I visited a maker of teaching equipment that sells to secondary schools from a catalogue. It wants a small humanoid robot that walks on a desk, for programming lessons. Pupils pose it from a computer or tablet, store the poses and play them back. The plan is 3,000 a year.

What they need:

- Standing height 400 mm, with 17 driven axes. It should walk, crouch, stand on one leg, turn its head and wave.
- It is stored standing, arms down, in a cabinet bay 250 mm wide, 150 mm deep and 450 mm high. A pupil lifts it with one hand, so it must stay under 2 kg.
- Each hand carries a 50 g prop that is hung on it. Gripping is not needed.
- Pupils will block and twist the limbs. Every joint must bear 1.5 N m without damage. The robot will also fall over on the desk, often.
- One charge must last a 45-minute lesson, and it recharges overnight. The supply on board is 7.4 V nominal, to suit the maker's service bench.
- Schools already own 12 V adapters with 5.5 x 2.1 mm plugs, and Micro-USB cables. Both must fit. Tablets connect by Bluetooth.
- One switch must stop all motion, and a fall must not break it.
- It works indoors, in dry rooms. It should look finished and friendly, with no wiring in sight from the front.
- A school technician must be able to change an arm or the battery with a screwdriver, leaving the body closed.

Processes, materials and suppliers are open. They would like to see a layout before we talk about anything else.

**Design reasoning**

**What the joints must carry**

I start from estimated masses: head 70 g, torso 530 g, each arm 190 g, each leg 417 g. That makes 1.81 kg. My working budget was 1.65 kg, so the robot is heavier than I wanted, and only 0.19 kg below the limit.

The case that sizes the servo is standing on one leg, arms down and the raised leg about 19° out. The hip roll joint then holds head, torso and arms (0.98 kg at 27 mm), the raised leg (0.417 kg at about 95 mm) and a prop on the far hand (0.05 kg at about 107 mm). Together that is 0.70 N m. A crouch with level thighs asks 0.66 kg x 9.81 x 0.051 m = 0.33 N m of each knee. An arm held out with its prop asks about 0.15 N m at the shoulder.

**Seventeen axes, and where they go**

One axis turns the neck, each arm has three and each leg five: hip roll, hip pitch, knee, ankle pitch and ankle roll. The alternative is a turning axis in each hip, paid for with the elbows. An actuator that is 38 mm long on its axis would then stand upright between pelvis and leg, in a robot of 400 mm, and waving would suffer. I keep the elbows. The robot has to turn by shuffling its feet.

**One servo everywhere**

Every joint gets the same bought serial bus servo: 40 x 20 mm, 38 mm over horn and idler, 7.4 V, 0.5 N m rated and 1.5 N m at stall. A smaller type could lift the arms, but it would bring a second set of forks, horns and spares. Stall torque is 1.5 / 0.70 = 2.1 times the need on one leg. The rated torque is below that need, so a one-leg stand can only be short.

**Shells that are the skeleton**

Metal brackets under a loose skin would add two sheets of 1.5 mm and two more gaps of 0.9 mm across each joint, nearly 5 mm. Instead the shells carry the load. A limb is two halves closed round a servo, 32 mm wide at the joint. The next limb is a fork with its cheeks 33.8 mm apart, screwed to the servo's horn on one side and riding on an acetal idler on the other. Four M3 screws on a 14 mm circle take 1.5 / (4 x 0.007) = 54 N each at stall.

The hip roll joint has a die-cast zinc horn with a wing. It lies in a fitted pocket and is held by two M2 screws.

**Fitting two servos into a 51 mm thigh**

Hip pitch and knee are 51 mm apart. With both servo tails along the thigh, each reaches 30 mm from its axis, so they would overlap by 9 mm. The knee servo therefore points forward, tilted by 15°, and makes the bulge of the knee. At the ankle, the roll axis lies 8 mm inboard of the leg's line, which brings the lopsided servo case nearly under the leg.

**Feet to stand on singly**

The pad under each sole reaches 12 mm inboard and 52 mm outboard of the ankle roll axis, and that axis is 36 mm from the robot's middle. The centre of mass must move at least 24 mm sideways before the other foot can lift. The hip's travel, from 5.3° out to 10° in, moves the pelvis by 184 x (0.092 + 0.174) = 49 mm. That carries the centre of mass at least 49 x 0.98 / 1.81 = 26.5 mm.

The foot hangs on a U of 1.5 mm aluminium 5052. A plastic cheek of the same stiffness would need about three times the thickness, and there is no room for that between horn and shoe.

**Shoulders that come off**

Neck and shoulder pitch have no fork. Their 25 mm journals run in split acetal rings held by the torso's wall. An outstretched arm with its prop tilts the shoulder hub with about 0.21 N m. The hub has a flange on each face of its ring, so the tilt goes into the ring as a couple of about 8 N over 27 mm, and relieves the servo's shaft. Four screws release the arm from the hub with the torso shut.

**Materials and processes at 3,000 a year**

A robot has 75 plastic mouldings, or 225,000 a year. Printing is too slow for that, and its surface would need finishing. I injection-mould them, with walls of 1.8 mm and 1.2° of draft on the skins.

- ABS for most shells.
- PC-ABS, which is tougher, for hip links, ankles and shoulder hubs.
- Glass-filled PA6 for the frame that holds the neck and shoulder servos.
- Smoked PC for the visor.
- Acetal for the support rings, idlers and bushes.

The foot brackets are laser-cut and bent, and the sole pads are die-cut rubber.

**Power and leads**

All servos at stall draw 17 x 1.5 = 25.5 A. The pack has two 18650 cells, 2.5 Ah, rated for 20 A and for 30 A at peaks. It lies across the back below the shoulder servos, under a screwed cover. I expect 2 to 3 A on average, so a new pack lasts 2.5 / 3 h = 50 minutes at 3 A. A 1 A charger on the robot takes the 12 V adapter.

Flat three-core leads run from the boards to the servos. None feeds more than two, which keeps it to 3 A. Those that cross a limb's joint do so in a loop at the back, and are gripped in a slot where they enter the next shell. The rocker switch cuts the servo rail. It lies in a sunk panel, 1.9 mm below the cover's face.

**Building and opening it**

Each leg is built from the foot up, and each lead is plugged in while its shell is open. The frame, with its three servos and two boards, goes into the back shell. The chest closes over it, then hip links, arms and head follow. The limb leads are plugged in last, under the backpack cover. To change an arm, the technician undoes three screws at that cover and four at the shoulder. The battery needs only the three.

**Check against the brief**

- Height 400 mm: met, 399.5 mm.
- Cabinet bay: met. About 218 of 250 mm wide, and 76 mm of shoe in front plus 57 mm of backpack behind make 133 of 150 mm.
- Under 2 kg: not shown. 1.81 kg is an estimate, to be worked out from the drawn volumes.
- 17 axes: met.
- Head turn and wave: met, 80° each way at neck and elbow.
- Crouching: met, 0.33 N m of the knee's rated 0.5 N m. Walking: a step can ask 0.70 N m of one hip, above its rating; heating to be worked out, gait to be tested.
- One-leg stand: met only for short poses, since 0.70 N m exceeds the rated 0.5 N m, and a leg held further out asks more. Heating to be tested. The controller therefore has to set the raised foot down before the hip servo overheats, after a fixed time that is not programmed yet; the test has to give that time, and I ask the buyer whether it is long enough for a lesson.
- 50 g on each hand: met, 0.15 N m at the shoulder, rated 0.5 N m.
- 1.5 N m at every joint: the M3 horn screws carry it, since 54 N on 5 mm² is 11 MPa and steel bears over 200; hip roll horns, servo mounts and shells to be tested.
- Falls: about 3 J from standing; to be tested.
- 45 minutes: 50 at 3 A, but 40 once the pack has aged to 80%. Average current to be tested; above 2.67 A the pack must be larger.
- Overnight charge: met, 2.5 Ah at 1 A is 2.5 hours and a slower finish.
- 7.4 V, 12 V plug, Micro-USB: met, with a 5.5 x 2.1 mm socket and a 12.4 x 10 mm opening for Micro-B plugs of 10.6 x 8.5 mm. Bluetooth: the controller has a radio, whose type is still to be chosen. Posing and playback need software, still to be written.
- One stop switch: met only for driven motion. It lies below the cover's face; surviving falls is to be tested. There are no brakes, so a robot that is switched off while standing sinks or falls. A printed label of 60 x 20 mm, glued to the backpack cover above the switch, therefore tells pupils to hold the robot by its body while they switch it off; the buyer must say whether that is enough.
- Indoor use: met; the joints have close gaps and no seals.
- No wiring seen from the front: met when standing. The loops behind the joints can still be snagged, and need a guard that is not drawn yet.
- Arm and battery change: met. The screws cut their own threads in plastic, which limits how often they can be undone. The eleven at the cover and both shoulders should become machine screws in brass inserts, which the model lacks.
- 3,000 a year: not shown to pay. Nothing is costed; moulds for 45 different parts have to be quoted.

design.py (build123d, millimetres) builds the pieces and their assembly, and ends with product, the parts list, where each made piece names the folder of its shop programs. Its other words: bodies: what moves as one, the first standing still; joins: how the copies of a body hold; joints: a tree, each at 0 in the pose drawn; cables: drawn only; order: each copy with the way it comes from, and how far; show: about six seconds of the product at work; yearly: how many are made in a year; spec: the ratings, loads, sizes and flows of such a product; drives: what moves each axis; tools: tool points with their payload; balances: it walks, flies, swims or balances. Part 1 of 3:

FILE: design.py
"""Educational biped, 400 mm tall: seventeen bus servos in injection-moulded shells."""

import math
from bisect import bisect
from functools import cache
from itertools import accumulate

from build123d import *


# ---- Mouldings
WALL = 1.8
RIB = 1.2
DRAFT = 1.2  # degrees, on skins
RIB_DRAFT = 0.55  # degrees, on ribs, posts and pockets
GAP = 0.9  # between shells that move on each other
FIT = 0.05  # a side, round what a moulding holds
LEAD_IN = 0.3

# ---- Skeleton; the robot's left is +x, and it faces -y
HEAD_Z = 360.5
SHOULDER_Z = 287.5
SHOULDER_X = 80
CHEST_X = 56
UPPER_ARM = 58
FOREARM = 47
HIP_X = 27
HIP_LINK = 46
THIGH = 51
SHIN = 52
ANKLE = 35
ANKLE_INSET = 8  # the roll axis lies inboard of the leg's line
ANKLE_Z = 31

SPLAY = 5.3
ARM_OUT = {1: 4.5, -1: 12}
FOREARM_OUT = {1: 6.5, -1: -4}
HIP_Z = ANKLE_Z + (HIP_LINK + THIGH + SHIN + ANKLE) * math.cos(math.radians(SPLAY)) + ANKLE_INSET * math.sin(math.radians(SPLAY))

# ---- Servo, about its output axis z, tail toward +x
SERVO_NOSE, SERVO_TAIL, SERVO_HALF_W, SERVO_FACE = 10, 30, 10, 14
SERVO_NOSE_R, SERVO_EDGE_R = 8, 2
SERVO_BOSS_D, SERVO_BOSS_TOP = 12, 16
SERVO_STEP_X, SERVO_STEP_Z = 20, -6.5  # the step in its back, where the two bus sockets are
SOCKET_Y, SOCKET_Z, SOCKET_DEPTH = 4.4, -10.8, 3.5
PLUG_L, PLUG_W, PLUG_T = 4.6, 7, 3.4
SPLINE_D, SPLINE_ROOT_D, SPLINE_TEETH, SPLINE_TOP = 5.9, 5.3, 25, 17.4  # the 25T servo spline
STUB_D, STUB_TOP = 4.8, 18.9
CRADLE_X = 17.5  # the notched rib that clocks the case
SERVO_HOLES, TAIL_HOLES, SERVO_HOLE_DEPTH = [(8, 6.5), (8, -6.5)], [(5, 3), (-5, 3)], 4.5  # tapped M2, in both faces (x, y) and in the tail's end (y, z)
CASE_SEAT, CASE_HEAD_D, CASE_HEAD_T, M2_CLEAR = 15.7, 4, 0.6, 2.2  # the case screws' flat heads lie in the gap under a fork
SERVO_PAD = [(-7.5, -7.5, 7), (11, -9.2, 2.5), (11, 9.2, 2.5), (-7.5, 7.5, 7)]

# ---- Horn and idler: each link is screwed to a standard 25T disc horn, 20 across with four M3 on a circle of 14
BARREL = 16  # half the width of a link over its servo
CHEEK = BARREL + GAP  # the inner face of a fork
HORN_TOP = 19
HORN_D, HORN_PCD, HORN_HUB_D, HORN_HUB_Z = 20, 14, 8.6, 14.4
HORN_HOLES = [(a * HORN_PCD / 8 ** 0.5, b * HORN_PCD / 8 ** 0.5) for a in (1, -1) for b in (1, -1)]
HORN_SCREW_ROOM, M3_CLEAR, LINK_SEAT, DISH_D = 7, 3.2, HORN_TOP + 2, 20.2  # the plate on a horn, and the dish for its screws' heads
SOCKET_D, SOCKET_LEDGE = 22.8, 0.8  # the ring round it
WING = [(-8.5, -8.2, 8), (14, -10.6, 3), (14, 10.6, 3), (-8.5, 8.2, 8)]
WING_HOLES, WING_SEAT = [(11, 7.3), (11, -7.3)], HORN_TOP + 2.9

# ---- Neck and shoulders run in split rings, whose groove sits on a tongue of the torso's wall
JOURNAL_D, RING_PLAY, RING_W = 25, 0.24, 4.4
RING_INNER_D, RING_GROOVE_D, RING_OUTER_D, RING_GROOVE, RING_TAPER = 32, 28, 30.4, (1.5, 3.2), 0.1
NECK_RING, SHOULDER_RING = 23.4, 19.2  # where each begins, from the middle of its servo
HUB_FLANGE_D, HUB_FLANGE_T, HUB_HALF, HUB_FLOAT = 29, 1.7, 14.5, 0.1  # a shoulder hub has a flange on each face of its ring
LUG_FOOT, LUG_FROM = 6.2, 9.4

# ---- Shell screws, ST2.2
PILOT_D, CLEAR_D, WELL_D, POST_D, SPIGOT_D, SPIGOT = 1.7, 2.4, 4.7, 4.6, 4, 1
PILOT_REACH = 17.5  # as far as a core pin may stand
WELL_SEAT = 2.6  # from where two bosses meet to the screw's head
TIE = 7  # how far a boss may reach to the side wall that it is joined to

# ---- Leads: a plug goes through the wide part of an opening, and its lead is then pressed into the narrow part
CABLE_D, CABLE_W, CABLE_PINCH = 1.5, 4.5, 0.2  # flat, three cores of 22 AWG
CABLE_GRIP, CABLE_WAY = CABLE_D - CABLE_PINCH, CABLE_W + 0.2
PLUG_WAY_L, PLUG_WAY_W = PLUG_W + 0.6, PLUG_T + 0.6
HEAD_CABLE_D, HEAD_CABLE_W = 1, 4  # flat, four cores of 28 AWG

# Skins are half bodies along X, pulled along +Z. A row is (x, y0, y1, height, corner at y0, corner at y1, corner's rise);
# an end is (plan radius at y0, plan radius at y1, radius in elevation)

# ---- Head: X to the side, Y up, from its centre
HEAD_R = 39
VISOR = [(0, -11.2, 110), (31, -8.4, 14.4), (30, 21.4, 15), (-30, 21.4, 15), (-31, -8.4, 14.4)]
VISOR_TABS, VISOR_TAB_Z, VISOR_TAB_T = [(-11, -14.6), (11, -14.6), (0, 25.6)], 19, 1.6
HEAD_SCREWS, HEAD_MEET = [(-22, -19.5), (22, -19.5), (-15, 27.5), (15, 27.5)], 9
EAR_TILT, EAR_D, EAR_BASE, EAR_RISE = 11.5, 30, 36, 6.8
FLANGE_D, FLANGE_Z, FLANGE_T, FLANGE_FLATS, HEAD_FLAT = 33.4, 32, 2, 30.2, 30.6  # ear caps and collar lie in grooves
COLLAR_D = 30
SPEAKER_D, SPEAKER_Z, SPEAKER_RIM, SPEAKER_SCREW_X, CLAMP_T = 28, 26, 2.2, 17.2, 1.5
EYE_BOARD = [(-16, -18.5, 3), (16, -18.5, 3), (21, -6, 3), (21, 12, 3), (-21, 12, 3), (-21, -6, 3)]
EYE_PLUG_Y, SPEAKER_PLUG_Y = -4, 5
BOARD_T = 1.6

# ---- Torso: X to the side, Y the height above the floor
CHEST_HALF = [(0, 230.5, 315, 42.5, 40, 33, 37), (18, 232, 315, 41.3, 38, 31.5, 35.5), (32, 236.5, 314.7, 38, 33, 27.5, 32), (43, 245, 314.3, 32.7, 24, 21, 25), (49, 254, 314, 28.8, 17, 15.5, 18), (53, 261, 313.4, 26.3, 13, 12.5, 13.5), (CHEST_X, 264, 312.8, 25, 11, 11, 11)]
BACK_HALF = [(*row[:3], *back) for row, back in zip(CHEST_HALF, [(36.5, 26, 9, 10), (36.5, 25, 9, 10), (36.3, 22, 10, 11), (35.8, 17, 11, 12), (35.2, 13, 11, 11), (34.8, 11, 10, 10), (34.5, 10, 10, 10)])]
CHEST_END = (2.6, 2.6, 3)
PELVIS_ROWS = [(z, -w, w, BARREL + 0.4, 5.5, 5.5, 5.5) for z, w in ((200.8, 46), (214, 48.7), (226, 49.5), (238, 48.2), (248, 45.3), (262, 38))]
PELVIS_ENDS = (17, 17, 4.5), (5, 5, 5)
BELT_ROWS = [(190, -43, 43, 22, 34, 34, 18), (208, -44, 44, 26, 34, 34, 21), (229, -44.5, 44.5, 27.5, 35, 35, 23), (242, -42.5, 42.5, 27, 34, 34, 23), (258, -35, 35, 24, 28, 28, 20)]
BELT_ENDS = (5, 5, 9), (5, 5, 5)
BELT_BLEND, BELT_BLEND_RUN = [(33, 21.4), (39, 17.9), (45.5, 15.7)], [(226, 0), (250, -3)]  # the cove (x, depth) at each side; its ends (height, shift)
SHIELD = [(0, 188.6, 3.8), (16, 229.3, 14), (60, 229.3, 0), (60, 265, 0), (-60, 265, 0), (-60, 229.3, 0), (-16, 229.3, 14)]
BADGE_A, BADGE_B, BADGE_Z, BADGE_SINK, BADGE_T = 14.5, 10, 260.5, 0.6, 1.2
BACKPACK_HALF, BACKPACK_LOW, BACKPACK_HIGH, BACKPACK_R = 41.5, 231, 311, 6
DECK_Z, BACKPACK_Z, BACKPACK_EDGE = 38, 57, 3.5  # its cover stands on a deck of the back shell
COVER_SCREWS, COVER_POST = [(0, 306.2), (-35.5, 237), (35.5, 237)], 8
BATTERY_L, BATTERY_W, BATTERY_T, BATTERY_Z, BAY_FLOOR = 68, 37, 19, 260.8, 10
FOAM_X, FOAM_T, FOAM_SQUEEZE = 17, 5, 1.5  # two pads, on ribs of the cover
FOAM_SEAT = BAY_FLOOR + BATTERY_W + FOAM_T - FOAM_SQUEEZE
PANEL_HALF, PANEL_Y, PANEL_TOP, PANEL_Z, SWITCH_X, JACK_X = 21, 241.5, 250.5, 50, -7.5, 12  # switch and charge socket lie sunk, out of reach of a fall
SWITCH_CUT, JACK_HOLE = (19.2, 12.9), 8.2  # the cut-out for a snap-in rocker, type KCD1
POWER_W, POWER_H, POWER_Y, POWER_Z, POWER_NOTCH = 76, 34, 291.5, 36.5, (4.2, 10.6)
POWER_SCREWS = [(-35, -14), (35, -14), (-15, 4), (15, 4)]  # from the board's middle, as are its sockets
POWER_PLUGS = {"battery": (0, 7.5), "thermistor": (-11, -13.5), "panel": (13, -5), "usb": (13.4, 9.6), "feed": (-30.5, 12.7), "link": (28, 13)}
THIGH_PLUG, SHANK_PLUG, ARM_PLUG = (26.5, -13.4), (26.5, -6.2), (25, 4)  # one of each on either side
USB_WAY, USB_SHROUD = (12.4, 10), 42  # for a Micro-B overmould of 10.6 x 8.5
VENTS, VENT_Y = range(-16, 17, 4), 283
LABEL_W, LABEL_H, LABEL_T, LABEL_Y = 60, 20, 0.2, 263.5  # on the cover's face, between the switch's panel and the vents
FRAME_SCREWS, FRAME_POST_D = [(x, y) for x in (45.8, -45.8) for y in (304, 264)], 5
PELVIS_SCREWS, BELT_SCREW, BELT_MEET = [(42.3, 222), (-42.3, 222)], (0, 220), 10
PITCH_X, NECK_Z, SHOULDER_CRADLE_X = 33, 287.5, 43  # the middles of the shoulder and neck servos
FRAME_T, FRAME_WALL, FRAME_TOP, CAP_SCREWS = 1.9, 1.5, 8, [(15.3, 302.3), (-15.3, 302.3)]
FRAME_Z = -SERVO_NOSE - FIT - FRAME_T
MAIN_W, MAIN_H, MAIN_Z, MAIN_Y = 78, 42, 276, -15
MAIN_PLUGS = {"left shoulder": (26.8, 14), "head": (15, 14), "link": (-13.5, 14), "right shoulder": (-26.8, 14), "left hip": (26.8, -14), "feed": (12, -14), "neck": (-12, -14), "right hip": (-26.8, -14)}
FEED_PITCH, FEED_HOLE = 4.8, 1.6  # the feed's two wires are soldered in
MAIN_SCREWS = [(x, y) for x in (-35.8, 35.8) for y in (-17.8, 17.8)]  # from the board's middle

# ---- Arm: X from the joint's axis down the link (on the yoke: outward), Y outward
YOKE_BASE = CHEST_X + GAP - SHOULDER_X
YOKE_ROWS = [(YOKE_BASE, -24, 24, 24, 9, 9, 8), (-12, -20.2, 20.2, 24.4, 9, 9, 7.2), (-2, -16.8, 16.8, 24.2, 7.5, 7.5, 6.5), (12, -13.4, 13.4, 23.7, 6, 6, 6)]
YOKE_ENDS = (2.4, 2.4, 2.6), (13, 13, 6)
YOKE_WINDOW = [(-21.4, -27, 0), (20, -27, 0), (20, 27, 0), (-21.4, 27, 0), (-14.6, 10.6, 0), (-14.6, -10.6, 0)]
YOKE_SCREWS = [(-17.7, 7.3), (-17.7, -7.3)]
ARM_ROWS = [(-16, -13.6, 16, BARREL, 5.5, 6, 6), (9, -13.6, 16, BARREL, 5.5, 6, 6), (15, -15, 16.3, BARREL, 6, 6, 6), (21.5, -18, 17.8, BARREL, 7, 7, 6), (30, -21.4, 19.5, 20.4, 10, 11, 9.5), (37, -20, 17.8, 23.4, 11, 11, 9), (45, -17, 16.4, 24.4, 11, 11, 7.5), (UPPER_ARM, -15.5, 15.5, 24.2, 8.5, 8.5, 6.5), (73, -15, 15, 23.8, 7, 7, 6.5)]
ARM_ENDS = (13.6, 16, 6), (15, 15, 6.5)
ARM_WINDOW = [(35.3, -28, 0), (40.9, -4, 14), (40.9, 4, 14), (35.3, 28, 0), (90, 28, 0), (90, -28, 0)]
ARM_SCREW_FRONT = (33, -16.4)
ARM_SCREW_BACK, ARM_CABLE_X = (33, 14.2), 32.4
FOREARM_ROWS = [(-16, -BARREL, BARREL, 16, 5.5, 5.5, 6), (0, -BARREL, BARREL, 16, 5.5, 5.5, 6), (12, -BARREL, BARREL, 15.4, 5.5, 5.5, 6), (20, -BARREL, BARREL, 17, 6, 6, 7), (29, -19, 19, 20, 12, 12, 12), (36.5, -17.4, 17.4, 16.6, 11, 11, 11), (43, -14, 14, 11.9, 8, 8, 8), (FOREARM, -13.2, 13.2, 11, 7.5, 7.5, 7.5)]
FOREARM_ENDS = (5.5, 5.5, 16), (2.2, 2.2, 2.2)
FOREARM_SCREWS, FOREARM_CABLE_X = [(38.8, 9.3), (38.8, -9.3)], 32.2
WRIST_GAP, WRIST_W, WRIST_LIP, WRIST_T = 0.2, 11, 1.8, 2

# ---- Hand: fingers and thumb run along curled lines; it is parted through thumb and forefinger
HAND_PART = 7.5  # the parting's distance before the arm's middle
PALM_ROWS = [(0, -10.4, 10.4, 5.6, 20), (9, -10.8, 12.8, 6.4, 22.5), (18, -7.4, 13, 6.4, 24), (29.5, -4.4, 10, 5.4, 23.6)]  # x, y0, y1, height of the front, of the back
FINGER_LINE = [(19, 2.6), (27.5, 2.4), (34.5, -1), (37.6, -8), (37.2, -20)]
FINGER_ROWS = [(0, 6.2), (9, 6.3), (18, 5.9), (26, 5.3), (36, 4.7)]  # along the line, half the width
THUMB_LINE = [(8, -2), (9.5, -9), (13, -15.8), (20, -20.2), (30, -20.6)]
THUMB_ROWS = [(0, 5.2), (9, 5.3), (17, 4.9), (25, 4.9), (33, 4.6)]
FINGER_PITCH, FINGER_STEP, FINGER_WALL = 6.3, 0.45, 1.3
KNUCKLES, THUMB_JOINTS = (16.5, 25), (15, 23)
HAND_SCREWS, HAND_MEET = [(8, 1), (20, 3)], 4

# ---- Leg: X from the joint's axis down the link; Y outward on the hip link, backward on the others
HIP_ROWS = [(-12.6, -12.6, 12.6, 23.8, 6, 6, 6), (2, -12.6, 12.6, 24, 6, 6, 6), (13, -14.2, 14.2, 24, 6, 6, 6), (21, -17.4, 17.4, 21.8, 7, 7, 6), (25.5, -20.8, 20.8, 18.4, 7, 7, 6), (28.6, -23.6, 23.6, 16, 7, 7, 6), (31.4, -23.6, 23.6, 14.7, 7, 7, 6), (35.5, -22.2, 22.2, 13.8, 6.5, 6.5, 6), (HIP_LINK, -24.2, 24.2, 13.4, 7, 7, 6), (59.6, -24, 24, 13.4, 7, 7, 6)]
HIP_ENDS = (12.6, 12.6, 6), (8, 8, 13.4)
HIP_WINDOW = [(-20, -26, 0), (15.7, -26, 0), (21, -7, 20), (21, 7, 20), (15.7, 26, 0), (-20, 26, 0)]
HIP_FORK = [(28.8, -CHEEK, 5), (80, -CHEEK, 0), (80, CHEEK, 0), (28.8, CHEEK, 5)]
HIP_SCREWS = [(25.1, 12), (25.1, -12)]
CLIP_X, CLIP_L, CLIP_UNDER, CLIP_T = 14.5, 3.6, 26.8, 1.5  # the hook on its back, for the leg's two leads
THIGH_ROWS = [(-13.5, -13.5, 13.5, BARREL, 5, 5, 5), (8, -13.5, 13.5, BARREL, 5, 5, 5), (14.5, -14.6, 13.6, BARREL, 5, 5, 5), (20.5, -19, 14, 19.6, 7, 6, 8), (27.5, -26.6, 14.2, 24, 11, 7, 11), (38, -33.4, 14.2, 24.8, 15, 7, 11), (50, -36, 13.6, 24.2, 14, 6, 8), (64.5, -36, 13.5, 23.6, 12, 6, 7)]
THIGH_ENDS = (13.5, 13.5, 5), (4, 13.5, 7)
THIGH_SCREWS = [(25.5, -17.5), (37.4, 6.6)]
THIGH_SLOT = (25.6, 13.1, 135, 3)  # x and y in the rear wall, direction, leads; it slants toward the hip, clear of the folded shin
KNEE_SIDE, KNEE_TILT = 20.2, 15  # half the knee's width between the shin's cheeks; the servo's tail rises
KNEE_RECESS = [(35.8, -3.8, 10), (35.8, -23.9, 20.9), (75, -42.2, 0), (75, 30, 0), (23.5, 30, 0)]
KNEE_PROP = [(13, -13.2, 0), (20.2, -13.2, 0), (20.2, -SERVO_HALF_W - 0.2, 0), (13, -SERVO_HALF_W - 0.2, 0)]  # backs the free end of the knee's cradle
KNEE_DISH = [(38.4, -12.6, 12.5), (78, -12.6, 0), (78, 33, 0), (38.4, 33, 0)]
KNEE_BEVEL = [(50, -39.4, 0), (50, -50, 0), (75, -50, 0), (75, -23.4, 0)]
SHIN_ROWS = [(-14.3, -30.6, 14.3, 24.5, 6, 6, 5.5), (6, -30.6, 14.3, 24.6, 6, 6, 5.5), (15, -30.6, 13.4, 24.2, 6, 6, 5.5), (20, -28, 12.9, 22.3, 7, 7, 7), (26, -21.5, 13, 19, 7, 6, 7), (30, -17.6, 13.5, 17.3, 6.2, 5.5, 6.2), (34, -14.8, 16.2, 16.2, 5.5, 5.5, 5.5), (38, -13.9, 18.2, BARREL, 5.2, 5.2, 5.2), (44, -13.5, 16, BARREL, 5, 5, 5), (SHIN, -13.5, 13.5, BARREL, 5, 5, 5), (65.5, -13.5, 13.5, BARREL, 5, 5, 5)]
SHIN_ENDS = (20, 14.3, 5.5), (13.5, 13.5, 5)
SHIN_WINDOW = [(-30, -50, 0), (14.5, -50, 0), (14.5, -4.6, 15), (25.3, 25, 0), (-30, 25, 0)]
SHIN_CHEEK = 21.7  # the inner face of its cheeks, which are too flat to be as thin as the wall
SHIN_SCREWS = [(26, -14.6), (37.2, 14)]
SHIN_SLOT = (25.5, 12.1, 90, 2)  # in the hollow of the calf, which leaves the leads room when the knee is folded
FORK_ROWS = [(-14, -14, 14, 24, 7, 7, 6.5), (0, -14, 14, 24.3, 7, 7, 6.5), (7, -15.2, 15.2, 23.6, 7, 7, 6), (14, -17.8, 17.8, 21.8, 6, 6, 5), (21.5, -18.2, 18.2, 21.6, 5, 5, 5)]
FORK_ENDS = (14, 14, 6.5), (2.2, 2.2, 2.2)
FORK_WINDOW = [(-25, -26, 0), (10.4, -26, 0), (14.5, -4, 12), (14.5, 4, 12), (10.4, 26, 0), (-25, 26, 0)]
FORK_SCREWS, FORK_CORNER = [(17, 12.6), (17, -12.6)], 3.6
FORK_INNER_SCREWS = [(17, 11.3), (17, -11.3)]

# ---- Ankle housing: X outward from the roll axis, Y up
HOUSING_TOP = 13.5
HOUSING_ROWS = [(-18.4, -12.5, 12.5, BARREL, 5, 5, 5), (-8, -13.5, HOUSING_TOP, BARREL, 5, 5, 5), (20, -13.3, HOUSING_TOP, BARREL, 5, 5, 5), (28, -12.8, 13.3, BARREL, 4.5, 4.5, 4.5), (33, -11.2, 11.4, BARREL, 4.5, 4.5, 4.5), (40.6, -6, 5.6, BARREL, 4, 4, 4)]
HOUSING_ENDS = (11, 9, 4), (5, 5, 4)
HOUSING_SCREWS = [(-13.8, 0), (35.4, 0)]
HOUSING_CABLE = (31.2, 5.5)
TENON_HALF, TENON_W, TENON_TOP, TENON_BAR, TENON_FACE = 11.5, 15.2, 20.4, (15.6, 9), 11.38  # the hollow tenon that each half of the fork is screwed to

# ---- Foot: X forward, Y outward from the roll axis
PAD_T, SOLE_T, SOLE_LEDGE = 1, 4.5, 1.4
FOOT_ROWS = [(-46, -14.5, 43, 19, 20, 28, 16), (-28, -16.3, 49, 23.5, 23, 33, 20), (0, -16.6, 53.5, 27, 26, 42, 24), (25, -16.3, 55.2, 27.6, 27, 46, 25), (42, -15.6, 55, 21.6, 25, 41, 19.5), (57, -14.4, 53, 15.4, 21, 30, 13), (74.5, -12.5, 49.5, 11.5, 16, 21, 10)]
FOOT_ENDS = (19, 22, 16), (22, 31, 10.5)
FOOT_WINDOW = [(-24.6, -13.2, 3), (24.2, -13.2, 3), (24.2, 42.2, 6), (-24.6, 42.2, 6)]
FOOT_SCALLOP, FOOT_SCALLOP_Z = [(-17.4, -22, 0), (17.4, -22, 0), (17.4, -9, 0), (-17.4, -9, 0)], 5.5
LACE_Y, LACE_HALF, LACES, LACE_RISE = 15, 10.5, (39, 45.5, 52), 0.7
FOOT_SCREWS = [(60, 0), (60, 36), (-34, -2), (-34, 31)]
PAD = [(-43, -12, 17), (71, -11, 20), (71, 49.5, 30), (15, 52, 60), (-43, 44, 20)]
SOLE_PATCH, SOLE_RIBS = 22.4, (5.5, 12, 18.5, 25)  # under the bracket, and from there to heel and toe
BRACKET_T, BRACKET_BEND, BRACKET_Z, BRACKET_R, BRACKET_OUT, BRACKET_SLOPE = 1.5, 1.5, 4, 11.8, 28, 28
BRACKET_SCREWS = [(x, y) for x in (-11, 11) for y in (-5, 11)]
BUSH_D, BUSH_FLANGE_D, BUSH_PRESS = 9, 13, 0.09
BUSH_BEAD_D, BUSH_FLOAT = 9.3, 0.4  # a bead springs out behind the cheek; the float takes up the bends' tolerance
LOCK_WASHER_D, LOCK_WASHER_T = 6.2, 0.8  # DIN 127 for M3
CLINCH_HOLE, CLINCH_D, CLINCH_T, CLINCH_SHANK = 4.2, 6.35, 1.5, 1.4  # self-clinching nut M3, type S


# ================================================================ Shapes that many pieces use


def tan(degrees):
    return math.tan(math.radians(degrees))


def through(rows):
    """The curve through rows (x, values ...) that never overshoots them."""
    xs = [r[0] for r in rows]
    rates = [[(v - u) / (b[0] - a[0]) for u, v in zip(a[1:], b[1:])] for a, b in zip(rows, rows[1:])]
    slopes = [rates[0], *([2 * p * q / (p + q) if p * q > 0 else 0 for p, q in zip(a, b)] for a, b in zip(rates, rates[1:])), rates[-1]]

    def at(x):
        k = min(max(bisect(xs, x) - 1, 0), len(rows) - 2)
        h = xs[k + 1] - xs[k]
        t = min(max((x - xs[k]) / h, 0), 1)
        return [(1 + 2 * t) * (1 - t) ** 2 * a + t * (1 - t) ** 2 * h * p + t * t * (3 - 2 * t) * b + t * t * (t - 1) * h * q
                for a, b, p, q in zip(rows[k][1:], rows[k + 1][1:], slopes[k], slopes[k + 1])]

    return at


def stations(rows, ends, wall=0.0):
    """Evenly spaced sections (x, y0, y1, height, three corner sizes, lean along x) of a body inset by wall, its ends rounded."""
    at, first, last = through(rows), rows[0][0] + wall, rows[-1][0] - wall
    ball = [(wall * math.sin(k * math.pi / 16), wall * math.cos(k * math.pi / 16)) for k in range(-6, 7)]
    fine = []
    for k in range(241):
        x = first + (last - first) * (1 - math.cos(k * math.pi / 240)) / 2
        near = [(at(x + dx), dy) for dx, dy in ball]
        sizes = [min(way * r[i] - dy for r, dy in near) for i, way in enumerate((-1, 1, 1))]
        corners, lean = [max(r - wall, 0.5) for r in at(x)[3:]], 0
        for way, depth, radii in ((1, x - first, ends[0]), (-1, last - x, ends[1])):
            for i, r in enumerate(max(r - wall, 0.5) for r in radii):
                left = math.sqrt(r * r - max(r - depth - 0.07, 0) ** 2)
                sizes[i] -= r - left
                share = min(corners[i] / r, 1)
                corners[i] += (left / r - 1) * r * share ** 3 if share < 1 else left - r
            lean += way * max(1 - depth / max(*radii, 6), 0)
        across = (1 + ((corners[0] + corners[1]) / (0.92 * (sizes[0] + sizes[1]))) ** 8) ** (-1 / 8)
        rise = (1 + (corners[2] / (0.9 * sizes[2])) ** 8) ** (-1 / 8)
        fine.append((x, -sizes[0], sizes[1], sizes[2], corners[0] * across, corners[1] * across, corners[2] * rise, lean))
    run = [0, *accumulate(math.hypot(b[0] - a[0], max(abs(v - u) for u, v in zip(a[1:4], b[1:4]))) for a, b in zip(fine, fine[1:]))]
    count, along = min(max(round(run[-1] / 2.6), 20), 44), through([(s, *f) for s, f in zip(run, fine)])
    return [along(run[-1] * k / count) for k in range(count + 1)]


def body(rows, ends, wall=0.0, line=None):
    """A drafted half body on z = 0, lofted through rows; with wall, the room inside it, open below. It follows line if one is given."""
    sections, floor, slope = [], -1.0 if wall > 0 else 0.0, tan(DRAFT)
    path = line and Edge.make_spline(line)
    for x, y0, y1, h, r0, r1, rise, lean in stations(rows, ends, wall):
        sides = [[(y + way * (inset + slope * z), z) for inset, z in ((0, floor - 1), (0, h - rise), (0, h - 0.57 * rise), (0.57 * r, h), (r, h))]
                 for y, way, r in ((y0, 1, r0 - slope * h), (y1, -1, r1 - slope * h))]
        centre, ahead = (path @ (x / path.length), path % (x / path.length)) if line else (Vector(x, 0), Vector(1, 0))
        points = [centre + ahead * (lean * slope * z) + Vector(-ahead.Y * y, ahead.X * y, z) for y, z in sides[0] + sides[1][::-1]]
        arch = Edge.make_bspline(points, [0, 0, 0, *range(8), 7, 7, 7], 3)
        sections.append(Wire([arch, Edge.make_line(points[-1], points[0])]))
    return Solid.make_loft(sections).cut(Solid.make_box(800, 800, 5, Plane((-400, -400, floor - 5)))).solid()


def outline(points, grow=0.0, z=0.0):
    """The closed outline through corners (x, y, radius), moved outward by grow."""
    corners = [Vector(p[0], p[1], z) for p in points]
    turn = math.copysign(1, sum(a.X * b.Y - a.Y * b.X for a, b in zip(corners, corners[1:] + corners[:1])))
    edges, ends = [], []
    for k, corner in enumerate(corners):
        a, b = (corner - corners[k - 1]).normalized(), (corners[(k + 1) % len(corners)] - corner).normalized()
        bend = math.atan2(a.cross(b).Z, a.dot(b))
        corner += Vector(a.Y + b.Y, -a.X - b.X) * (turn * grow / (1 + a.dot(b)))
        r = points[k][2] and max(points[k][2] + grow * turn * math.copysign(1, bend), 0.2)
        reach = r * abs(math.tan(bend / 2))
        ends.append((corner - a * reach, corner + (b - a).normalized() * (r / math.cos(bend / 2) - r), corner + b * reach))
    for k, (start, middle, end) in enumerate(ends):
        if (start - ends[k - 1][2]).length > 1e-6:
            edges.append(Edge.make_line(ends[k - 1][2], start))
        if points[k][2]:
            edges.append(Edge.make_three_point_arc(start, middle, end))
    return Wire(edges)


def prism(points, z0, z1, grow=0.0, draft=RIB_DRAFT):
    """An outline, true at z0, drawn to z1; with a positive draft it narrows toward +z."""
    block = Solid.extrude(Face(outline(points, grow, z0)), (0, 0, z1 - z0))
    sides = [f for f in block.faces() if abs(f.normal_at().Z) < 0.5]
    return block.draft(sides, Plane.XY.offset(z0), draft) if draft else block


def rect(x0, y0, x1, y1, r=0.0):
    return [(x0, y0, r), (x1, y0, r), (x1, y1, r), (x0, y1, r)]


def moved(points, x=0.0, y=0.0, angle=0.0):
    """Corners turned by angle about the origin, then shifted."""
    c, s = math.cos(math.radians(angle)), math.sin(math.radians(angle))
    return [(x + p[0] * c - p[1] * s, y + p[0] * s + p[1] * c, *p[2:]) for p in points]


def peg(x, y, d, z0, z1, draft=RIB_DRAFT):
    """A round of diameter d at z0, drawn to z1; with a positive draft it narrows toward +z."""
    low, high = sorted([(z0, d / 2), (z1, d / 2 - (z1 - z0) * tan(draft))])
    base = Plane((x, y, low[0]), x_dir=(0.6, 0.8, 0), z_dir=(0, 0, 1))
    return Solid.make_cone(low[1], high[1], high[0] - low[0], base) if draft else Solid.make_cylinder(d / 2, high[0] - low[0], base)


def lying(d, x, y, angle, start, end):
    """A round whose axis lies in z = 0, through (x, y) at angle to X, from start to end along it."""
    way = Vector(1, 0).rotate(Axis.Z, angle)
    return Solid.make_cylinder(d / 2, end - start, Plane(Vector(x, y) + way * start, x_dir=(0, 0, -1), z_dir=way))


def turned(profile):
    """The solid of a profile (r, z) about z."""
    return Solid.revolve(Face(Wire.make_polygon([(r, 0, z) for r, z in profile])), 360, Axis.Z)


def ball(r, z0=-1.0):
    """The part of a ball above z0."""
    return Solid.make_sphere(r, angle1=math.degrees(math.asin(z0 / r)), angle2=90)


def handed(shape, side):
    """The shape itself, or for side -1 its mirror image across the XZ plane."""
    return shape if side > 0 else shape.mirror(Plane.XZ)


def cut(*tools):
    add(tools, mode=Mode.SUBTRACT, clean=False)


def join(*shapes):
    add(shapes, clean=False)


# ================================================================ Skins: each link's outer form, and with wall the room inside it

UPRIGHT = Rot(0, 0, 90)
HEAD_PORTS = (-EAR_TILT, 180 + EAR_TILT, -90)
BACKPACK = rect(-BACKPACK_HALF, BACKPACK_LOW, BACKPACK_HALF, BACKPACK_HIGH, BACKPACK_R)


def both_sides(half):
    return [(-r[0], *r[1:]) for r in half[:0:-1]] + half


@cache
def head_form(wall=0.0):
    with BuildPart() as form:
        join(ball(HEAD_R - wall, -1 if wall else 0))
        if wall == WALL:  # flats behind the grooves for ear caps and collar
            cut(*[prism(moved(rect(HEAD_FLAT, -25, 45, 25), angle=a), -2, 30, 0, -DRAFT) for a in HEAD_PORTS])
    return form.part


@cache
def chest_body(back, wall=0.0):
    return body(both_sides(BACK_HALF if back else CHEST_HALF), (CHEST_END, CHEST_END), wall)


def belt_blend(side):
    """The cove in which the belt runs out into the pelvis."""
    sections = []
    for y, shift in BELT_BLEND_RUN:
        cove = [Vector(side * (x + shift), y, z) for x, z in BELT_BLEND]
        sections.append(Wire([Edge.make_three_point_arc(*cove), *Wire.make_polygon([cove[-1], (cove[0].X, y, SERVO_FACE), cove[0]], close=False).edges()]))
    return Solid.make_loft(sections, ruled=True)


@cache
def torso_form(back, wall=0.0):
    with BuildPart() as shield:
        join(UPRIGHT * body(BELT_ROWS, BELT_ENDS, wall))
        if not wall:
            join(belt_blend(1), belt_blend(-1))
        add(prism(SHIELD, -2, 35, -wall, DRAFT), mode=Mode.INTERSECT, clean=False)
    with BuildPart() as form:
        join(UPRIGHT * body(PELVIS_ROWS, PELVIS_ENDS, wall))
        split(bisect_by=Plane.XY.offset(BARREL - (BARREL - SERVO_FACE - FIT) * wall / WALL), keep=Keep.BOTTOM)
        join(shield.part)
        join(chest_body(back, wall))
        if back:
            join(prism(BACKPACK, DECK_Z - wall, BAY_FLOOR, -wall, DRAFT))
    return form.part


@cache
def cover_form(wall=0.0):
    with BuildPart() as form:
        join(prism(BACKPACK, DECK_Z - bool(wall), BACKPACK_Z - wall, -wall, DRAFT))
        fillet(form.faces().sort_by(Axis.Z)[-1].edges(), BACKPACK_EDGE - wall)
        cut(prism(rect(-PANEL_HALF, BACKPACK_LOW - 9, PANEL_HALF, PANEL_TOP, 1.5), PANEL_Z - wall, BACKPACK_Z + 1, wall, -DRAFT))
    return form.part


@cache
def yoke_form(wall=0.0):
    return body(YOKE_ROWS, YOKE_ENDS, wall)


@cache
def arm_form(wall=0.0):
    return body(ARM_ROWS, ARM_ENDS, wall)


@cache
def forearm_form(wall=0.0):
    return body(FOREARM_ROWS, FOREARM_ENDS, wall)


def palm(back, wall=0.0):
    return body([(x, y0, y1, heights[back], 8, 8, 7 if back else 5) for x, y0, y1, *heights in PALM_ROWS], ((2.2, 2.2, 2.2), (5, 5, 4)), wall)


def finger(k, wall=0.0):
    """k = 0: the forefinger's front, 1: its back, 2 to 4: the fingers behind it, each a little smaller."""
    step, height = max(k - 1, 0) * FINGER_STEP, 3.7 + (k - 1) * FINGER_PITCH if k else 4.4
    rows = [(x + step * (1 if x == 0 else -1.5 * (x == FINGER_ROWS[-1][0])), step - w, w - step, height, 4.2 - step, 4.2 - step, 3.4) for x, w in FINGER_ROWS]
    tip = FINGER_ROWS[-1][1] - step - 0.1
    return body(rows, ((3, 3, 2.8), (tip, tip, 3)), wall, FINGER_LINE)


def thumb(wall=0.0):
    return body([(x, -w, w, w - 0.4, w, w, w - 0.6) for x, w in THUMB_ROWS], ((3, 3, 2.5), (4.5, 4.5, 3.4)), wall, THUMB_LINE)


@cache
def hand_form(back, wall=0.0):
    with BuildPart() as form:
        join(palm(back, wall))
        join(thumb(wall))
        for k in ((4,) if wall else (1, 2, 3, 4)) if back else (0,):
            join(finger(k, wall * FINGER_WALL / WALL))
    return form.part


@cache
def hip_form(wall=0.0):
    return body(HIP_ROWS, HIP_ENDS, wall)


@cache
def thigh_form(wall=0.0):
    with BuildPart() as form:
        join(body(THIGH_ROWS, THIGH_ENDS, wall))
        cut(prism(KNEE_RECESS, KNEE_SIDE - wall, 30, wall, -DRAFT))
        cut(prism(KNEE_BEVEL, -2, 30, wall, -DRAFT), prism(KNEE_DISH, BARREL - wall, 30, wall, -DRAFT))
    return form.part


@cache
def shin_form(wall=0.0):
    return body(SHIN_ROWS, SHIN_ENDS, wall)


@cache
def fork_form(wall=0.0):
    return body(FORK_ROWS, FORK_ENDS, wall)


@cache
def housing_form(wall=0.0):
    with BuildPart() as form:
        join(body(HOUSING_ROWS, HOUSING_ENDS, wall))
        x0, x1, (bar_y, bar_z) = ANKLE_INSET - TENON_HALF, ANKLE_INSET + TENON_HALF, TENON_BAR
        if wall:  # a bar stays in the tenon's corner, for the screws
            join(prism(rect(x0, 6, x1, TENON_TOP), -1, bar_z, -wall), prism(rect(x0, 6, x1, bar_y + WALL), -1, TENON_W - wall, -wall))
        else:
            join(prism(rect(x0, 6, x1, TENON_TOP), 0, TENON_W))
    return form.part


@cache
def foot_form(wall=0.0):
    with BuildPart() as form:
        join(body(FOOT_ROWS, FOOT_ENDS, wall))
        cut(prism(FOOT_WINDOW, -2, 40, 0.8 * wall, -RIB_DRAFT), prism(FOOT_SCALLOP, FOOT_SCALLOP_Z - wall, 40, 0.8 * wall, -DRAFT))
    return form.part


def foot_outline(grow, z):
    """The rim of the foot cover, moved outward by grow."""
    rows = stations(FOOT_ROWS, FOOT_ENDS)
    ring = [Vector(r[0], r[1], z) for r in rows[::2]] + [Vector(rows[-1][0], (rows[-1][1] + rows[-1][2]) / 2, z)]
    ring += [Vector(r[0], r[2], z) for r in rows[::-2]] + [Vector(rows[0][0], (rows[0][1] + rows[0][2]) / 2, z)]
    rim = Edge.make_spline(ring, periodic=True)
    shares = [k / 48 for k in range(48)]
    return Wire([Edge.make_spline([rim @ t + (rim % t).cross(Vector(0, 0, grow)) for t in shares], periodic=True, parameters=list(range(49)))])


# ================================================================ Features that many shells have


def boss(x, y, d, meet, toward, corner):
    """A boss from the shell's wall down to meet: free, or joined to the side wall toward that angle, or filling the corner to its left as well."""
    if toward is None:
        return peg(x, y, d, meet or -2, 60, -RIB_DRAFT)
    r = d / 2
    shape = [(-r, -r, r), (TIE, -r, 0), (TIE, TIE, 0), (-r, TIE, 0)] if corner else [(-r, -r, r), (TIE, -r, 0), (TIE, r, 0), (-r, r, r)]
    return prism(moved(shape, x, y, toward), meet or -2, 60, 0, -RIB_DRAFT)


def post(x, y, meet=0.0, toward=None, corner=False):
    """The boss for a screw's thread."""
    return boss(x, y, POST_D, meet, toward, corner)


def spigot(x, y, meet=0.0):
    return peg(x, y, SPIGOT_D, meet + 0.5, meet - SPIGOT, -3)


def stud(x, y, meet):
    """A spigot standing on z = meet, which fills its tapered counterbore without play."""
    mouth = SPIGOT_D / 2 + FIT
    return Pos(x, y, meet) * turned([(0, -0.5), (mouth + 0.05, -0.5), (mouth + 0.05, 0), (mouth, SPIGOT), (0, SPIGOT)])


def pilot(x, y, top, meet=0.0):
    return peg(x, y, PILOT_D + 0.1, meet - 2, top)


def cored(room, x, y, meet=0.0):
    """The pilot that cores a post up to the ceiling of the room, or as far as a pin may stand."""
    ceiling = max(p.Z for p, _ in room.find_intersection_points(Axis((x, y, 0), (0, 0, 1))))
    return pilot(x, y, min(ceiling - 0.7, meet + PILOT_REACH), meet)


def well(x, y, meet=0.0, toward=None, corner=False):
    """The boss for a screw's head."""
    return boss(x, y, WELL_D + 2 * RIB, meet, toward, corner)


def long_well(x, y, meet, form):
    """A well that stands out of the form's open side, down to meet."""
    return well(x, y, meet).cut(peg(x, y, 14, 0, 61, 0).cut(form))


def well_holes(x, y, meet=0.0):
    """The counterbore for the spigot, the clear hole, and the well that the driver goes down."""
    mouth, r = SPIGOT_D / 2 + FIT, WELL_D / 2
    return Pos(x, y, meet) * turned([(0, -1), (mouth + 0.1, -1), (mouth, SPIGOT + 0.1), (CLEAR_D / 2, SPIGOT + 0.1), (CLEAR_D / 2, WELL_SEAT), (r, WELL_SEAT), (r + 70 * tan(RIB_DRAFT), 70), (0, 70)])


def bulkhead(window, thick=1.5):
    """The wall that closes a shell along the window of a fork."""
    return prism(window, -2, 40, thick, -RIB_DRAFT).cut(prism(window, -3, 41, -0.3))


def cradle(x, y, angle, reach, half=SERVO_HALF_W, top=SERVO_FACE):
    """A rib across the servo whose axis is at (x, y), notched for its case; reach is (right, left) of the case's middle."""
    rib = prism(moved(rect(CRADLE_X - RIB / 2, -reach[0], CRADLE_X + RIB / 2, reach[1]), x, y, angle), -2, 45, 0, -RIB_DRAFT)
    notch = prism(moved(rect(0, -half - FIT, SERVO_TAIL, half + FIT), x, y, angle), min(top, SERVO_FACE), -3)
    return rib.cut(notch if top <= SERVO_FACE else prism(moved(rect(0, -half - FIT, SERVO_TAIL, half + FIT), x, y, angle), -3, 50, 0.15))


def seat(x, y, angle=0.0):
    """The pad that the servo's face is screwed to."""
    return prism(moved(SERVO_PAD, x, y, angle), SERVO_FACE, BARREL - 1, 0, -RIB_DRAFT)


def case_hole(top=CHEEK):
    """The hole for a screw into the servo's face, with its spot face."""
    r, spot = M2_CLEAR / 2, CASE_HEAD_D / 2 + 0.15
    return turned([(0, SERVO_FACE - 0.5), (r, SERVO_FACE - 0.5), (r, CASE_SEAT), (spot, CASE_SEAT), (spot, top), (0, top)])


def servo_holes(x, y, angle=0.0):
    """The pilot for the servo's round boss, with its lead-in, and the holes for its two screws."""
    r = SERVO_BOSS_D / 2 + FIT
    bore = turned([(0, SERVO_FACE - 1), (r + 1.3, SERVO_FACE - 1), (r, SERVO_FACE + 0.3), (r, BARREL + 1), (0, BARREL + 1)])
    return [Pos(x, y) * bore, *[Pos(*p) * case_hole() for p in moved(SERVO_HOLES, x, y, angle)]]


def keyhole(x, y, plug, grip, z0, z1):
    """An opening for a plug at (x, y), with the slot that grips its lead; both are rectangles about that point."""
    return [prism(moved(corners, x, y), z0, z1, 0, -RIB_DRAFT) for corners in (rect(*plug, 1), rect(*grip, 0.6))]


def socket_ring(x, z0, grow=0.0):
    return peg(x, 0, SOCKET_D + 2 * grow, z0, 30, -DRAFT)


def socket(x, idler, grow=0.0, solid=None):
    """The ring in a cheek round a horn, or round an idler, which gets a ledge; between the two x of solid it reaches the cheek's rim."""
    ring = socket_ring(x, CHEEK - 1, grow)
    if solid:
        ring = ring.fuse(prism(rect(solid[0], -20, solid[1], 20), CHEEK - 1, 30, 0, -RIB_DRAFT))
    return ring.cut(peg(x, 0, HORN_D - 2 * SOCKET_LEDGE, CHEEK - 2, 31, DRAFT)) if idler else ring


def socket_pocket(x):
    return peg(x, 0, HORN_D + 2 * FIT, HORN_TOP, CHEEK - 3, 1.5)


def dish(x, top=30):
    return peg(x, 0, DISH_D, LINK_SEAT, top, -DRAFT)


def plate_holes(x):
    """The holes in the plate on a horn: for the horn's own screw, and for the four that hold the link."""
    return [peg(x + u, v, d, HORN_TOP - 1, LINK_SEAT + 1, 0) for u, v, d in [(0, 0, HORN_SCREW_ROOM), *[(*p, M3_CLEAR) for p in HORN_HOLES]]]


def horn_seat(x):
    return [socket_pocket(x), dish(x), *plate_holes(x)]


def ring_outline(grow=0.0, past=0.0):
    """The outside of a support ring (r, z), moved outward by grow and run on by past at both ends."""
    (low, high), inner, root, outer = RING_GROOVE, RING_INNER_D / 2 + grow, RING_GROOVE_D / 2, RING_OUTER_D / 2 + grow
    return [(inner, -past), (inner, low - RING_TAPER), (root, low), (root, high), (outer, high + RING_TAPER), (outer, RING_W + past)]


def ring_seat(x, y, angle):
    """The seat for the support ring that begins at (x, y)."""
    return Pos(x, y) * Rot(0, 0, angle) * Rot(0, 90, 0) * turned([(0, -1), *ring_outline(2 * FIT, 1), (0, RING_W + 1)])


def ring_pad(x, y, angle):
    """The wall is thickened round the seat, for the tongue."""
    half = RING_INNER_D / 2 + 1.5
    return prism(moved(rect(RING_GROOVE[0] - 0.2, -half, 8, half), x, y, angle), -2, 36, 0, -RIB_DRAFT)


# ================================================================ Head


def head_grooves():
    """Bores and grooves for the two ear caps and the collar, whose groove has flats."""
    tools = []
    for a in HEAD_PORTS:
        half = FLANGE_FLATS / 2 - FIT if a == -90 else 20
        slot = prism(moved(rect(FLANGE_Z - FIT, -half, FLANGE_Z + FLANGE_T + FIT, half), angle=a), 17, -1)
        tools += [lying(EAR_D + 2 * FIT, 0, 0, a, FLANGE_Z + 0.5, 42), lying(EAR_D - 3, 0, 0, a, HEAD_FLAT - 2, FLANGE_Z + 1), lying(FLANGE_D + 0.2, 0, 0, a, 30, 38) & slot]
    return tools


def head_ceiling(x, y):
    return math.sqrt((HEAD_R - WALL) ** 2 - x * x - y * y) - 0.6


def visor_window():
    return prism(VISOR, 10, 42, 0.3)


def make_head_front():
    tab_top = VISOR_TAB_Z + VISOR_TAB_T
    with BuildPart() as room:
        join(head_form(WALL))
        cut(*[post(*p, HEAD_MEET) for p in HEAD_SCREWS], *[post(*p, tab_top) for p in VISOR_TABS])
    with BuildPart() as part:
        join(head_form())
        cut(room.part)
        join(*[spigot(*p, HEAD_MEET) for p in HEAD_SCREWS])
        cut(visor_window(), *head_grooves())
        cut(*[pilot(*p, head_ceiling(*p) - 0.5, HEAD_MEET) for p in HEAD_SCREWS], *[pilot(*p, head_ceiling(*p), tab_top) for p in VISOR_TABS])
    return part.part


def make_head_back():
    speaker_posts = [(s * SPEAKER_SCREW_X, 0) for s in (1, -1)]
    with BuildPart() as room:
        join(head_form(WALL))
        ring = turned([(SPEAKER_D / 2 + 0.15, SPEAKER_Z), (SPEAKER_D / 2 + 1.4, SPEAKER_Z), (SPEAKER_D / 2 + 1.6, 40), (SPEAKER_D / 2 - 1, 40), (SPEAKER_D / 2 - 0.8, SPEAKER_Z + SPEAKER_RIM), (SPEAKER_D / 2 + FIT, SPEAKER_Z + SPEAKER_RIM)])
        cut(ring, *[post(*p, SPEAKER_Z) for p in speaker_posts])
    with BuildPart() as part:
        join(head_form())
        cut(room.part)
        join(*[long_well(*p, -HEAD_MEET, head_form(WALL / 2)) for p in HEAD_SCREWS])
        cut(*head_grooves(), *[well_holes(*p, -HEAD_MEET) for p in HEAD_SCREWS], *[pilot(*p, head_ceiling(*p), SPEAKER_Z) for p in speaker_posts])
        slots = [rect(-w, 3.8 * k - 0.8, w, 3.8 * k + 0.8, 0.7) for k, w in zip(range(-2, 3), (7, 10, 11, 10, 7))]
        cut(*[prism(slot, 33, 42, 0, 0) for slot in slots])
    return part.part


def visor_form(wall=0.0):
    """The lens, on a skirt that reaches into the head."""
    return prism(VISOR, VISOR_TAB_Z - wall, 42, 0.1 - 0.8 * wall) & ball(HEAD_R + 0.2 - wall, 5)


def make_visor():
    with BuildPart() as part:
        join(visor_form())
        with BuildSketch(Plane.XY.offset(VISOR_TAB_Z)):
            for x, y in VISOR_TABS:
                with Locations((x, y - math.copysign(2, y))):
                    SlotCenterToCenter(4, 6.4, rotation=90)
                with Locations((x, y)):
                    Circle(CLEAR_D / 2, mode=Mode.SUBTRACT)
        extrude(amount=VISOR_TAB_T)
        cut(visor_form(WALL))
    return part.part


def ear_dome(wall):
    """The ear cap's outline from its flange to its crown, inset by wall."""
    r = ((EAR_D / 2) ** 2 + EAR_RISE ** 2) / (2 * EAR_RISE)
    centre, rim = EAR_BASE + EAR_RISE - r, EAR_D / 2 - wall - 0.05
    foot = centre + math.sqrt((r - wall) ** 2 - rim ** 2)
    with BuildPart() as part:
        with BuildSketch(Plane.XZ):
            with BuildLine():
                Polyline((0, centre + r - wall), (0, FLANGE_Z - wall), (rim + 0.05 + 0.04 * wall, FLANGE_Z - wall), (rim, foot))
                RadiusArc((rim, foot), (0, centre + r - wall), wall - r)
            make_face()
        revolve(axis=Axis.Z)
    return part.part


def make_ear_cap():
    with BuildPart() as part:
        join(ear_dome(0))
        with BuildSketch(Plane.XY.offset(FLANGE_Z)):
            Circle(FLANGE_D / 2)
        extrude(amount=FLANGE_T)
        cut(ear_dome(WALL))
    return part.part


COLLAR_FLANGE = HEAD_Z - NECK_Z - FLANGE_Z - FLANGE_T


def collar_notch():
    """The head's lead comes in at the front, under the support ring. The notch runs on to the centre hole, and so passes the lead's PH plug of 9.8 x 4.5"""
    half = HEAD_CABLE_W / 2 + 0.3
    return prism(rect(-half, -JOURNAL_D, half, 0), NECK_RING - 0.6, CHEEK - 2, 0, 3)


def make_neck_collar():
    r, top, rim, waist = JOURNAL_D / 2, COLLAR_FLANGE + FLANGE_T, COLLAR_D / 2, NECK_RING + RING_W + 0.4
    with BuildPart() as part:
        with BuildSketch(Plane.XZ):
            with BuildLine():
                Polyline((0, LINK_SEAT), (0, CHEEK), (r - 0.45, CHEEK), (r - 0.12, CHEEK + LEAD_IN), (r, waist))
                RadiusArc((r, waist), (rim - 0.05, COLLAR_FLANGE - 2.5), -20)
                Polyline((rim - 0.05, COLLAR_FLANGE - 2.5), (rim, COLLAR_FLANGE), (FLANGE_D / 2, COLLAR_FLANGE), (FLANGE_D / 2, top), (rim - WALL, top), (rim - WALL - 0.1, COLLAR_FLANGE - 2.5), (r - WALL, waist + 1), (r - WALL - 0.2, LINK_SEAT), (0, LINK_SEAT))
            make_face()
        revolve(axis=Axis.Z)
        with Locations(*[(s * (FLANGE_FLATS / 2 + 2), 0, top) for s in (1, -1)]):
            Box(4, 20, 5, mode=Mode.SUBTRACT)
        cut(socket_pocket(0), *plate_holes(0), collar_notch())
    return part.part


def make_speaker_clamp():
    with BuildPart() as part:
        with BuildSketch():
            Circle(SPEAKER_D / 2 + 1.2)
            SlotCenterToCenter(2 * SPEAKER_SCREW_X, 6)
            Circle(SPEAKER_D / 2 - 2.2, mode=Mode.SUBTRACT)
            with GridLocations(2 * SPEAKER_SCREW_X, 1, 2, 1):
                Circle(CLEAR_D / 2, mode=Mode.SUBTRACT)
        extrude(amount=CLAMP_T)
    return part.part

# ================================================================ Torso

RING_SEATS = [(PITCH_X + SHOULDER_RING, SHOULDER_Z, 0), (-PITCH_X - SHOULDER_RING, SHOULDER_Z, 180), (0, NECK_Z + NECK_RING, 90)]
FRAME_BACK = FRAME_Z + FRAME_T
FRAME_SEAT = FRAME_BACK + WELL_SEAT - SPIGOT
HIP_SERVOS = [(s * HIP_X, HIP_Z, 90) for s in (1, -1)]


def hip_cradles():
    return [cradle(s * HIP_X, HIP_Z, 90, (25, HIP_X)[::s], top=30) for s in (1, -1)]


def oval(grow, z0, z1):
    return Solid.extrude(Face(Wire([Edge.make_ellipse(BADGE_A + grow, BADGE_B + grow, Plane((0, BADGE_Z, z0)))])), (0, 0, z1 - z0))


def make_chest_shell():
    inside = torso_form(False, WALL)
    with BuildPart() as room:
        join(inside)
        cut(*hip_cradles(), *[post(*p) for p in PELVIS_SCREWS], post(*BELT_SCREW, BELT_MEET), *[boss(*p, FRAME_POST_D, -FRAME_Z, None, False) for p in FRAME_SCREWS])
        cut(*[ring_pad(*r) for r in RING_SEATS])
    with BuildPart() as part:
        join(torso_form(False))
        cut(oval(0.1, 30, 50).cut(Pos(0, 0, -BADGE_SINK) * chest_body(False)))
        cut(room.part)
        join(*[spigot(*p) for p in PELVIS_SCREWS], spigot(*BELT_SCREW, BELT_MEET))
        cut(*[ring_seat(*r) for r in RING_SEATS], *[hole for at in HIP_SERVOS for hole in servo_holes(*at)])
        cut(*[cored(inside, *p) for p in PELVIS_SCREWS], cored(inside, *BELT_SCREW, BELT_MEET), *[cored(inside, *p, -FRAME_Z) for p in FRAME_SCREWS])
    return part.part


def make_badge():
    with BuildPart() as part:
        join(oval(0, 30, 50))
        add(Pos(0, 0, BADGE_T - BADGE_SINK) * chest_body(False), mode=Mode.INTERSECT, clean=False)
        cut(Pos(0, 0, 0.03 - BADGE_SINK) * chest_body(False))
    return part.part


def shoulder_cradles():
    """Ribs from screw well to screw well, notched for the tails of the shoulder servos."""
    (_, top), (_, low), half = *FRAME_SCREWS[:2], SERVO_HALF_W + FIT
    notch = prism(rect(-60, SHOULDER_Z - half, 60, SHOULDER_Z + half), SERVO_TAIL + 0.3, 0)
    return [prism(moved(rect(-RIB / 2, low, RIB / 2, top), s * SHOULDER_CRADLE_X), SERVO_FACE, 45, 0, -RIB_DRAFT).cut(notch) for s in (1, -1)]


def bay(grow):
    return prism(moved(rect(-BATTERY_L / 2 - 0.5, -BATTERY_T / 2 - 0.4, BATTERY_L / 2 + 0.5, BATTERY_T / 2 + 0.4, 0.8), 0, BATTERY_Z), BAY_FLOOR - grow, 60, grow, -RIB_DRAFT)


def cover_posts():
    """Each is tied to the deck's wall beside it."""
    r = POST_D / 2
    return [prism(moved([(-r, -r, r), (5, -r, 0), (5, r, 0), (-r, r, r)], *p, toward), DECK_Z - COVER_POST, DECK_Z, 0, -RIB_DRAFT) for p, toward in zip(COVER_SCREWS, (90, 180, 0))]


def deck_windows():
    """The openings for the power board, and for the backs of switch and charge socket."""
    x, y, low, (ear, _) = POWER_W / 2 + 0.6, BACKPACK_HIGH - WALL - 0.1, POWER_Y - POWER_H / 2 - 0.6, POWER_NOTCH
    tab = COVER_SCREWS[0][1] - WELL_D / 2 - RIB
    board = [(-x, low, 1), (x, low, 1), (x, y, 3.4), (ear - 0.6, y, 0), (ear - 0.6, tab, 3), (0.6 - ear, tab, 3), (0.6 - ear, y, 0), (-x, y, 3.4)]
    return [prism(corners, DECK_Z + 1, DECK_Z - WALL - 0.5, 0, 0) for corners in (board, rect(-PANEL_HALF - 1, PANEL_Y - 7.6, PANEL_HALF + 1, PANEL_Y + 7.2, 1))]


def frame_well_holes(x, y):
    r = WELL_D / 2
    return Pos(x, y) * turned([(0, FRAME_Z), (CLEAR_D / 2, FRAME_Z), (CLEAR_D / 2, FRAME_SEAT), (r, FRAME_SEAT), (r + 70 * tan(RIB_DRAFT), FRAME_SEAT + 70), (0, FRAME_SEAT + 70)])


def make_back_shell():
    with BuildPart() as room:
        join(torso_form(True, WALL))
        cut(*hip_cradles(), *shoulder_cradles(), *[well(*p) for p in PELVIS_SCREWS], bay(1.6), *cover_posts())
        cut(*[ring_pad(*r) for r in RING_SEATS])
    with BuildPart() as part:
        join(torso_form(True))
        cut(room.part)
        join(*[long_well(*p, FRAME_BACK, torso_form(True, WALL / 2)) for p in FRAME_SCREWS], long_well(*BELT_SCREW, -BELT_MEET, torso_form(True, WALL / 2)))
        cut(*[ring_seat(*r) for r in RING_SEATS], *[hole for at in HIP_SERVOS for hole in servo_holes(*at)])
        cut(*[well_holes(*p) for p in PELVIS_SCREWS], well_holes(*BELT_SCREW, -BELT_MEET), *[frame_well_holes(*p) for p in FRAME_SCREWS])
        join(*[peg(*p, SPIGOT_D, DECK_Z - 0.5, DECK_Z + SPIGOT, 3) for p in COVER_SCREWS])
        cut(bay(0), *deck_windows(), *[pilot(*p, DECK_Z + 2, DECK_Z - COVER_POST) for p in COVER_SCREWS])
    return part.part


def lead_notches():
    """Notches in the cover's rim, which clamps the leads on the deck: one for each arm, and two on top of each other for each leg."""
    places = [(s * BACKPACK_HALF, POWER_Y + ARM_PLUG[1], 0, 1) for s in (1, -1)] + [(s * THIGH_PLUG[0], BACKPACK_LOW, 90, 2) for s in (1, -1)]
    return [prism(moved(rect(-3, -CABLE_WAY / 2, 3, CABLE_WAY / 2), x, y, a), DECK_Z + leads * CABLE_D - CABLE_PINCH, DECK_Z - 1, 0, 3) for x, y, a, leads in places]


def usb_way(grow=0.0):
    (x, y), (w, h) = POWER_PLUGS["usb"], USB_WAY
    return prism(moved(rect(-w / 2, -h / 2, w / 2, h / 2, 1.5), x, POWER_Y + y), USB_SHROUD - (grow == 0), BACKPACK_Z + 1, grow, -RIB_DRAFT)


def make_backpack_cover():
    with BuildPart() as room:
        join(cover_form(WALL))
        cut(usb_way(RIB), *[well(*p, DECK_Z - 2, toward, toward != 90) for p, toward in zip(COVER_SCREWS, (90, 180, -90))])
        cut(*[prism(moved(rect(-RIB / 2, -6, RIB / 2, 6), s * FOAM_X + dx, BATTERY_Z), FOAM_SEAT, BACKPACK_Z, 0, -DRAFT) for s in (1, -1) for dx in (-4, 0, 4)])
    with BuildPart() as part:
        join(cover_form())
        cut(room.part)
        cut(usb_way(), *[well_holes(*p, DECK_Z) for p in COVER_SCREWS], *lead_notches())
        with BuildSketch(Plane.XY.offset(PANEL_Z)):
            with Locations((SWITCH_X, PANEL_Y)):
                Rectangle(*SWITCH_CUT)
            with Locations((JACK_X, PANEL_Y)):
                Circle(JACK_HOLE / 2)
        extrude(amount=-WALL, mode=Mode.SUBTRACT)
        with BuildSketch(Plane.XY.offset(BACKPACK_Z)):
            with Locations(*[(x, VENT_Y) for x in VENTS]):
                SlotOverall(14, 1.6, rotation=90)
        extrude(amount=-WALL, mode=Mode.SUBTRACT)
    return part.part


FOAM = rect(-5, -6, 5, 6, 2)


def make_battery_foam():
    with BuildPart() as part:
        join(prism(FOAM, 0, FOAM_T, 0, 0))
    return part.part


def servo_walls(tail):
    """Outlines of the walls round the three upper servos; at the tails they leave the sockets free."""
    w, half, back = FRAME_WALL, SERVO_HALF_W + FIT, SERVO_FACE + FIT
    x0, x1, y0 = PITCH_X - back, PITCH_X + 6 + 4.5 * (not tail), NECK_Z - back
    walls = []
    for s in (1, -1):
        for t in (1, -1):
            corner = [(x0 + 8.5, half), (x1, half), (x1, half + w), (x0 + 8.5, half + w)] if tail else [(x0, 6.8), (x0, half), (x1, half), (x1, half + w), (x0 - w, half + w), (x0 - w, 6.8)]
            walls.append([(s * x, SHOULDER_Z + t * y, 0) for x, y in corner])
        side = [(half, y0 + 8.5), (half, y0 + 16), (half + w, y0 + 16), (half + w, y0 + 8.5)] if tail else [(6.8, y0), (half, y0), (half, y0 + 25), (half + w, y0 + 25), (half + w, y0 - w), (6.8, y0 - w)]
        walls.append([(s * x, y, 0) for x, y in side])
    return walls
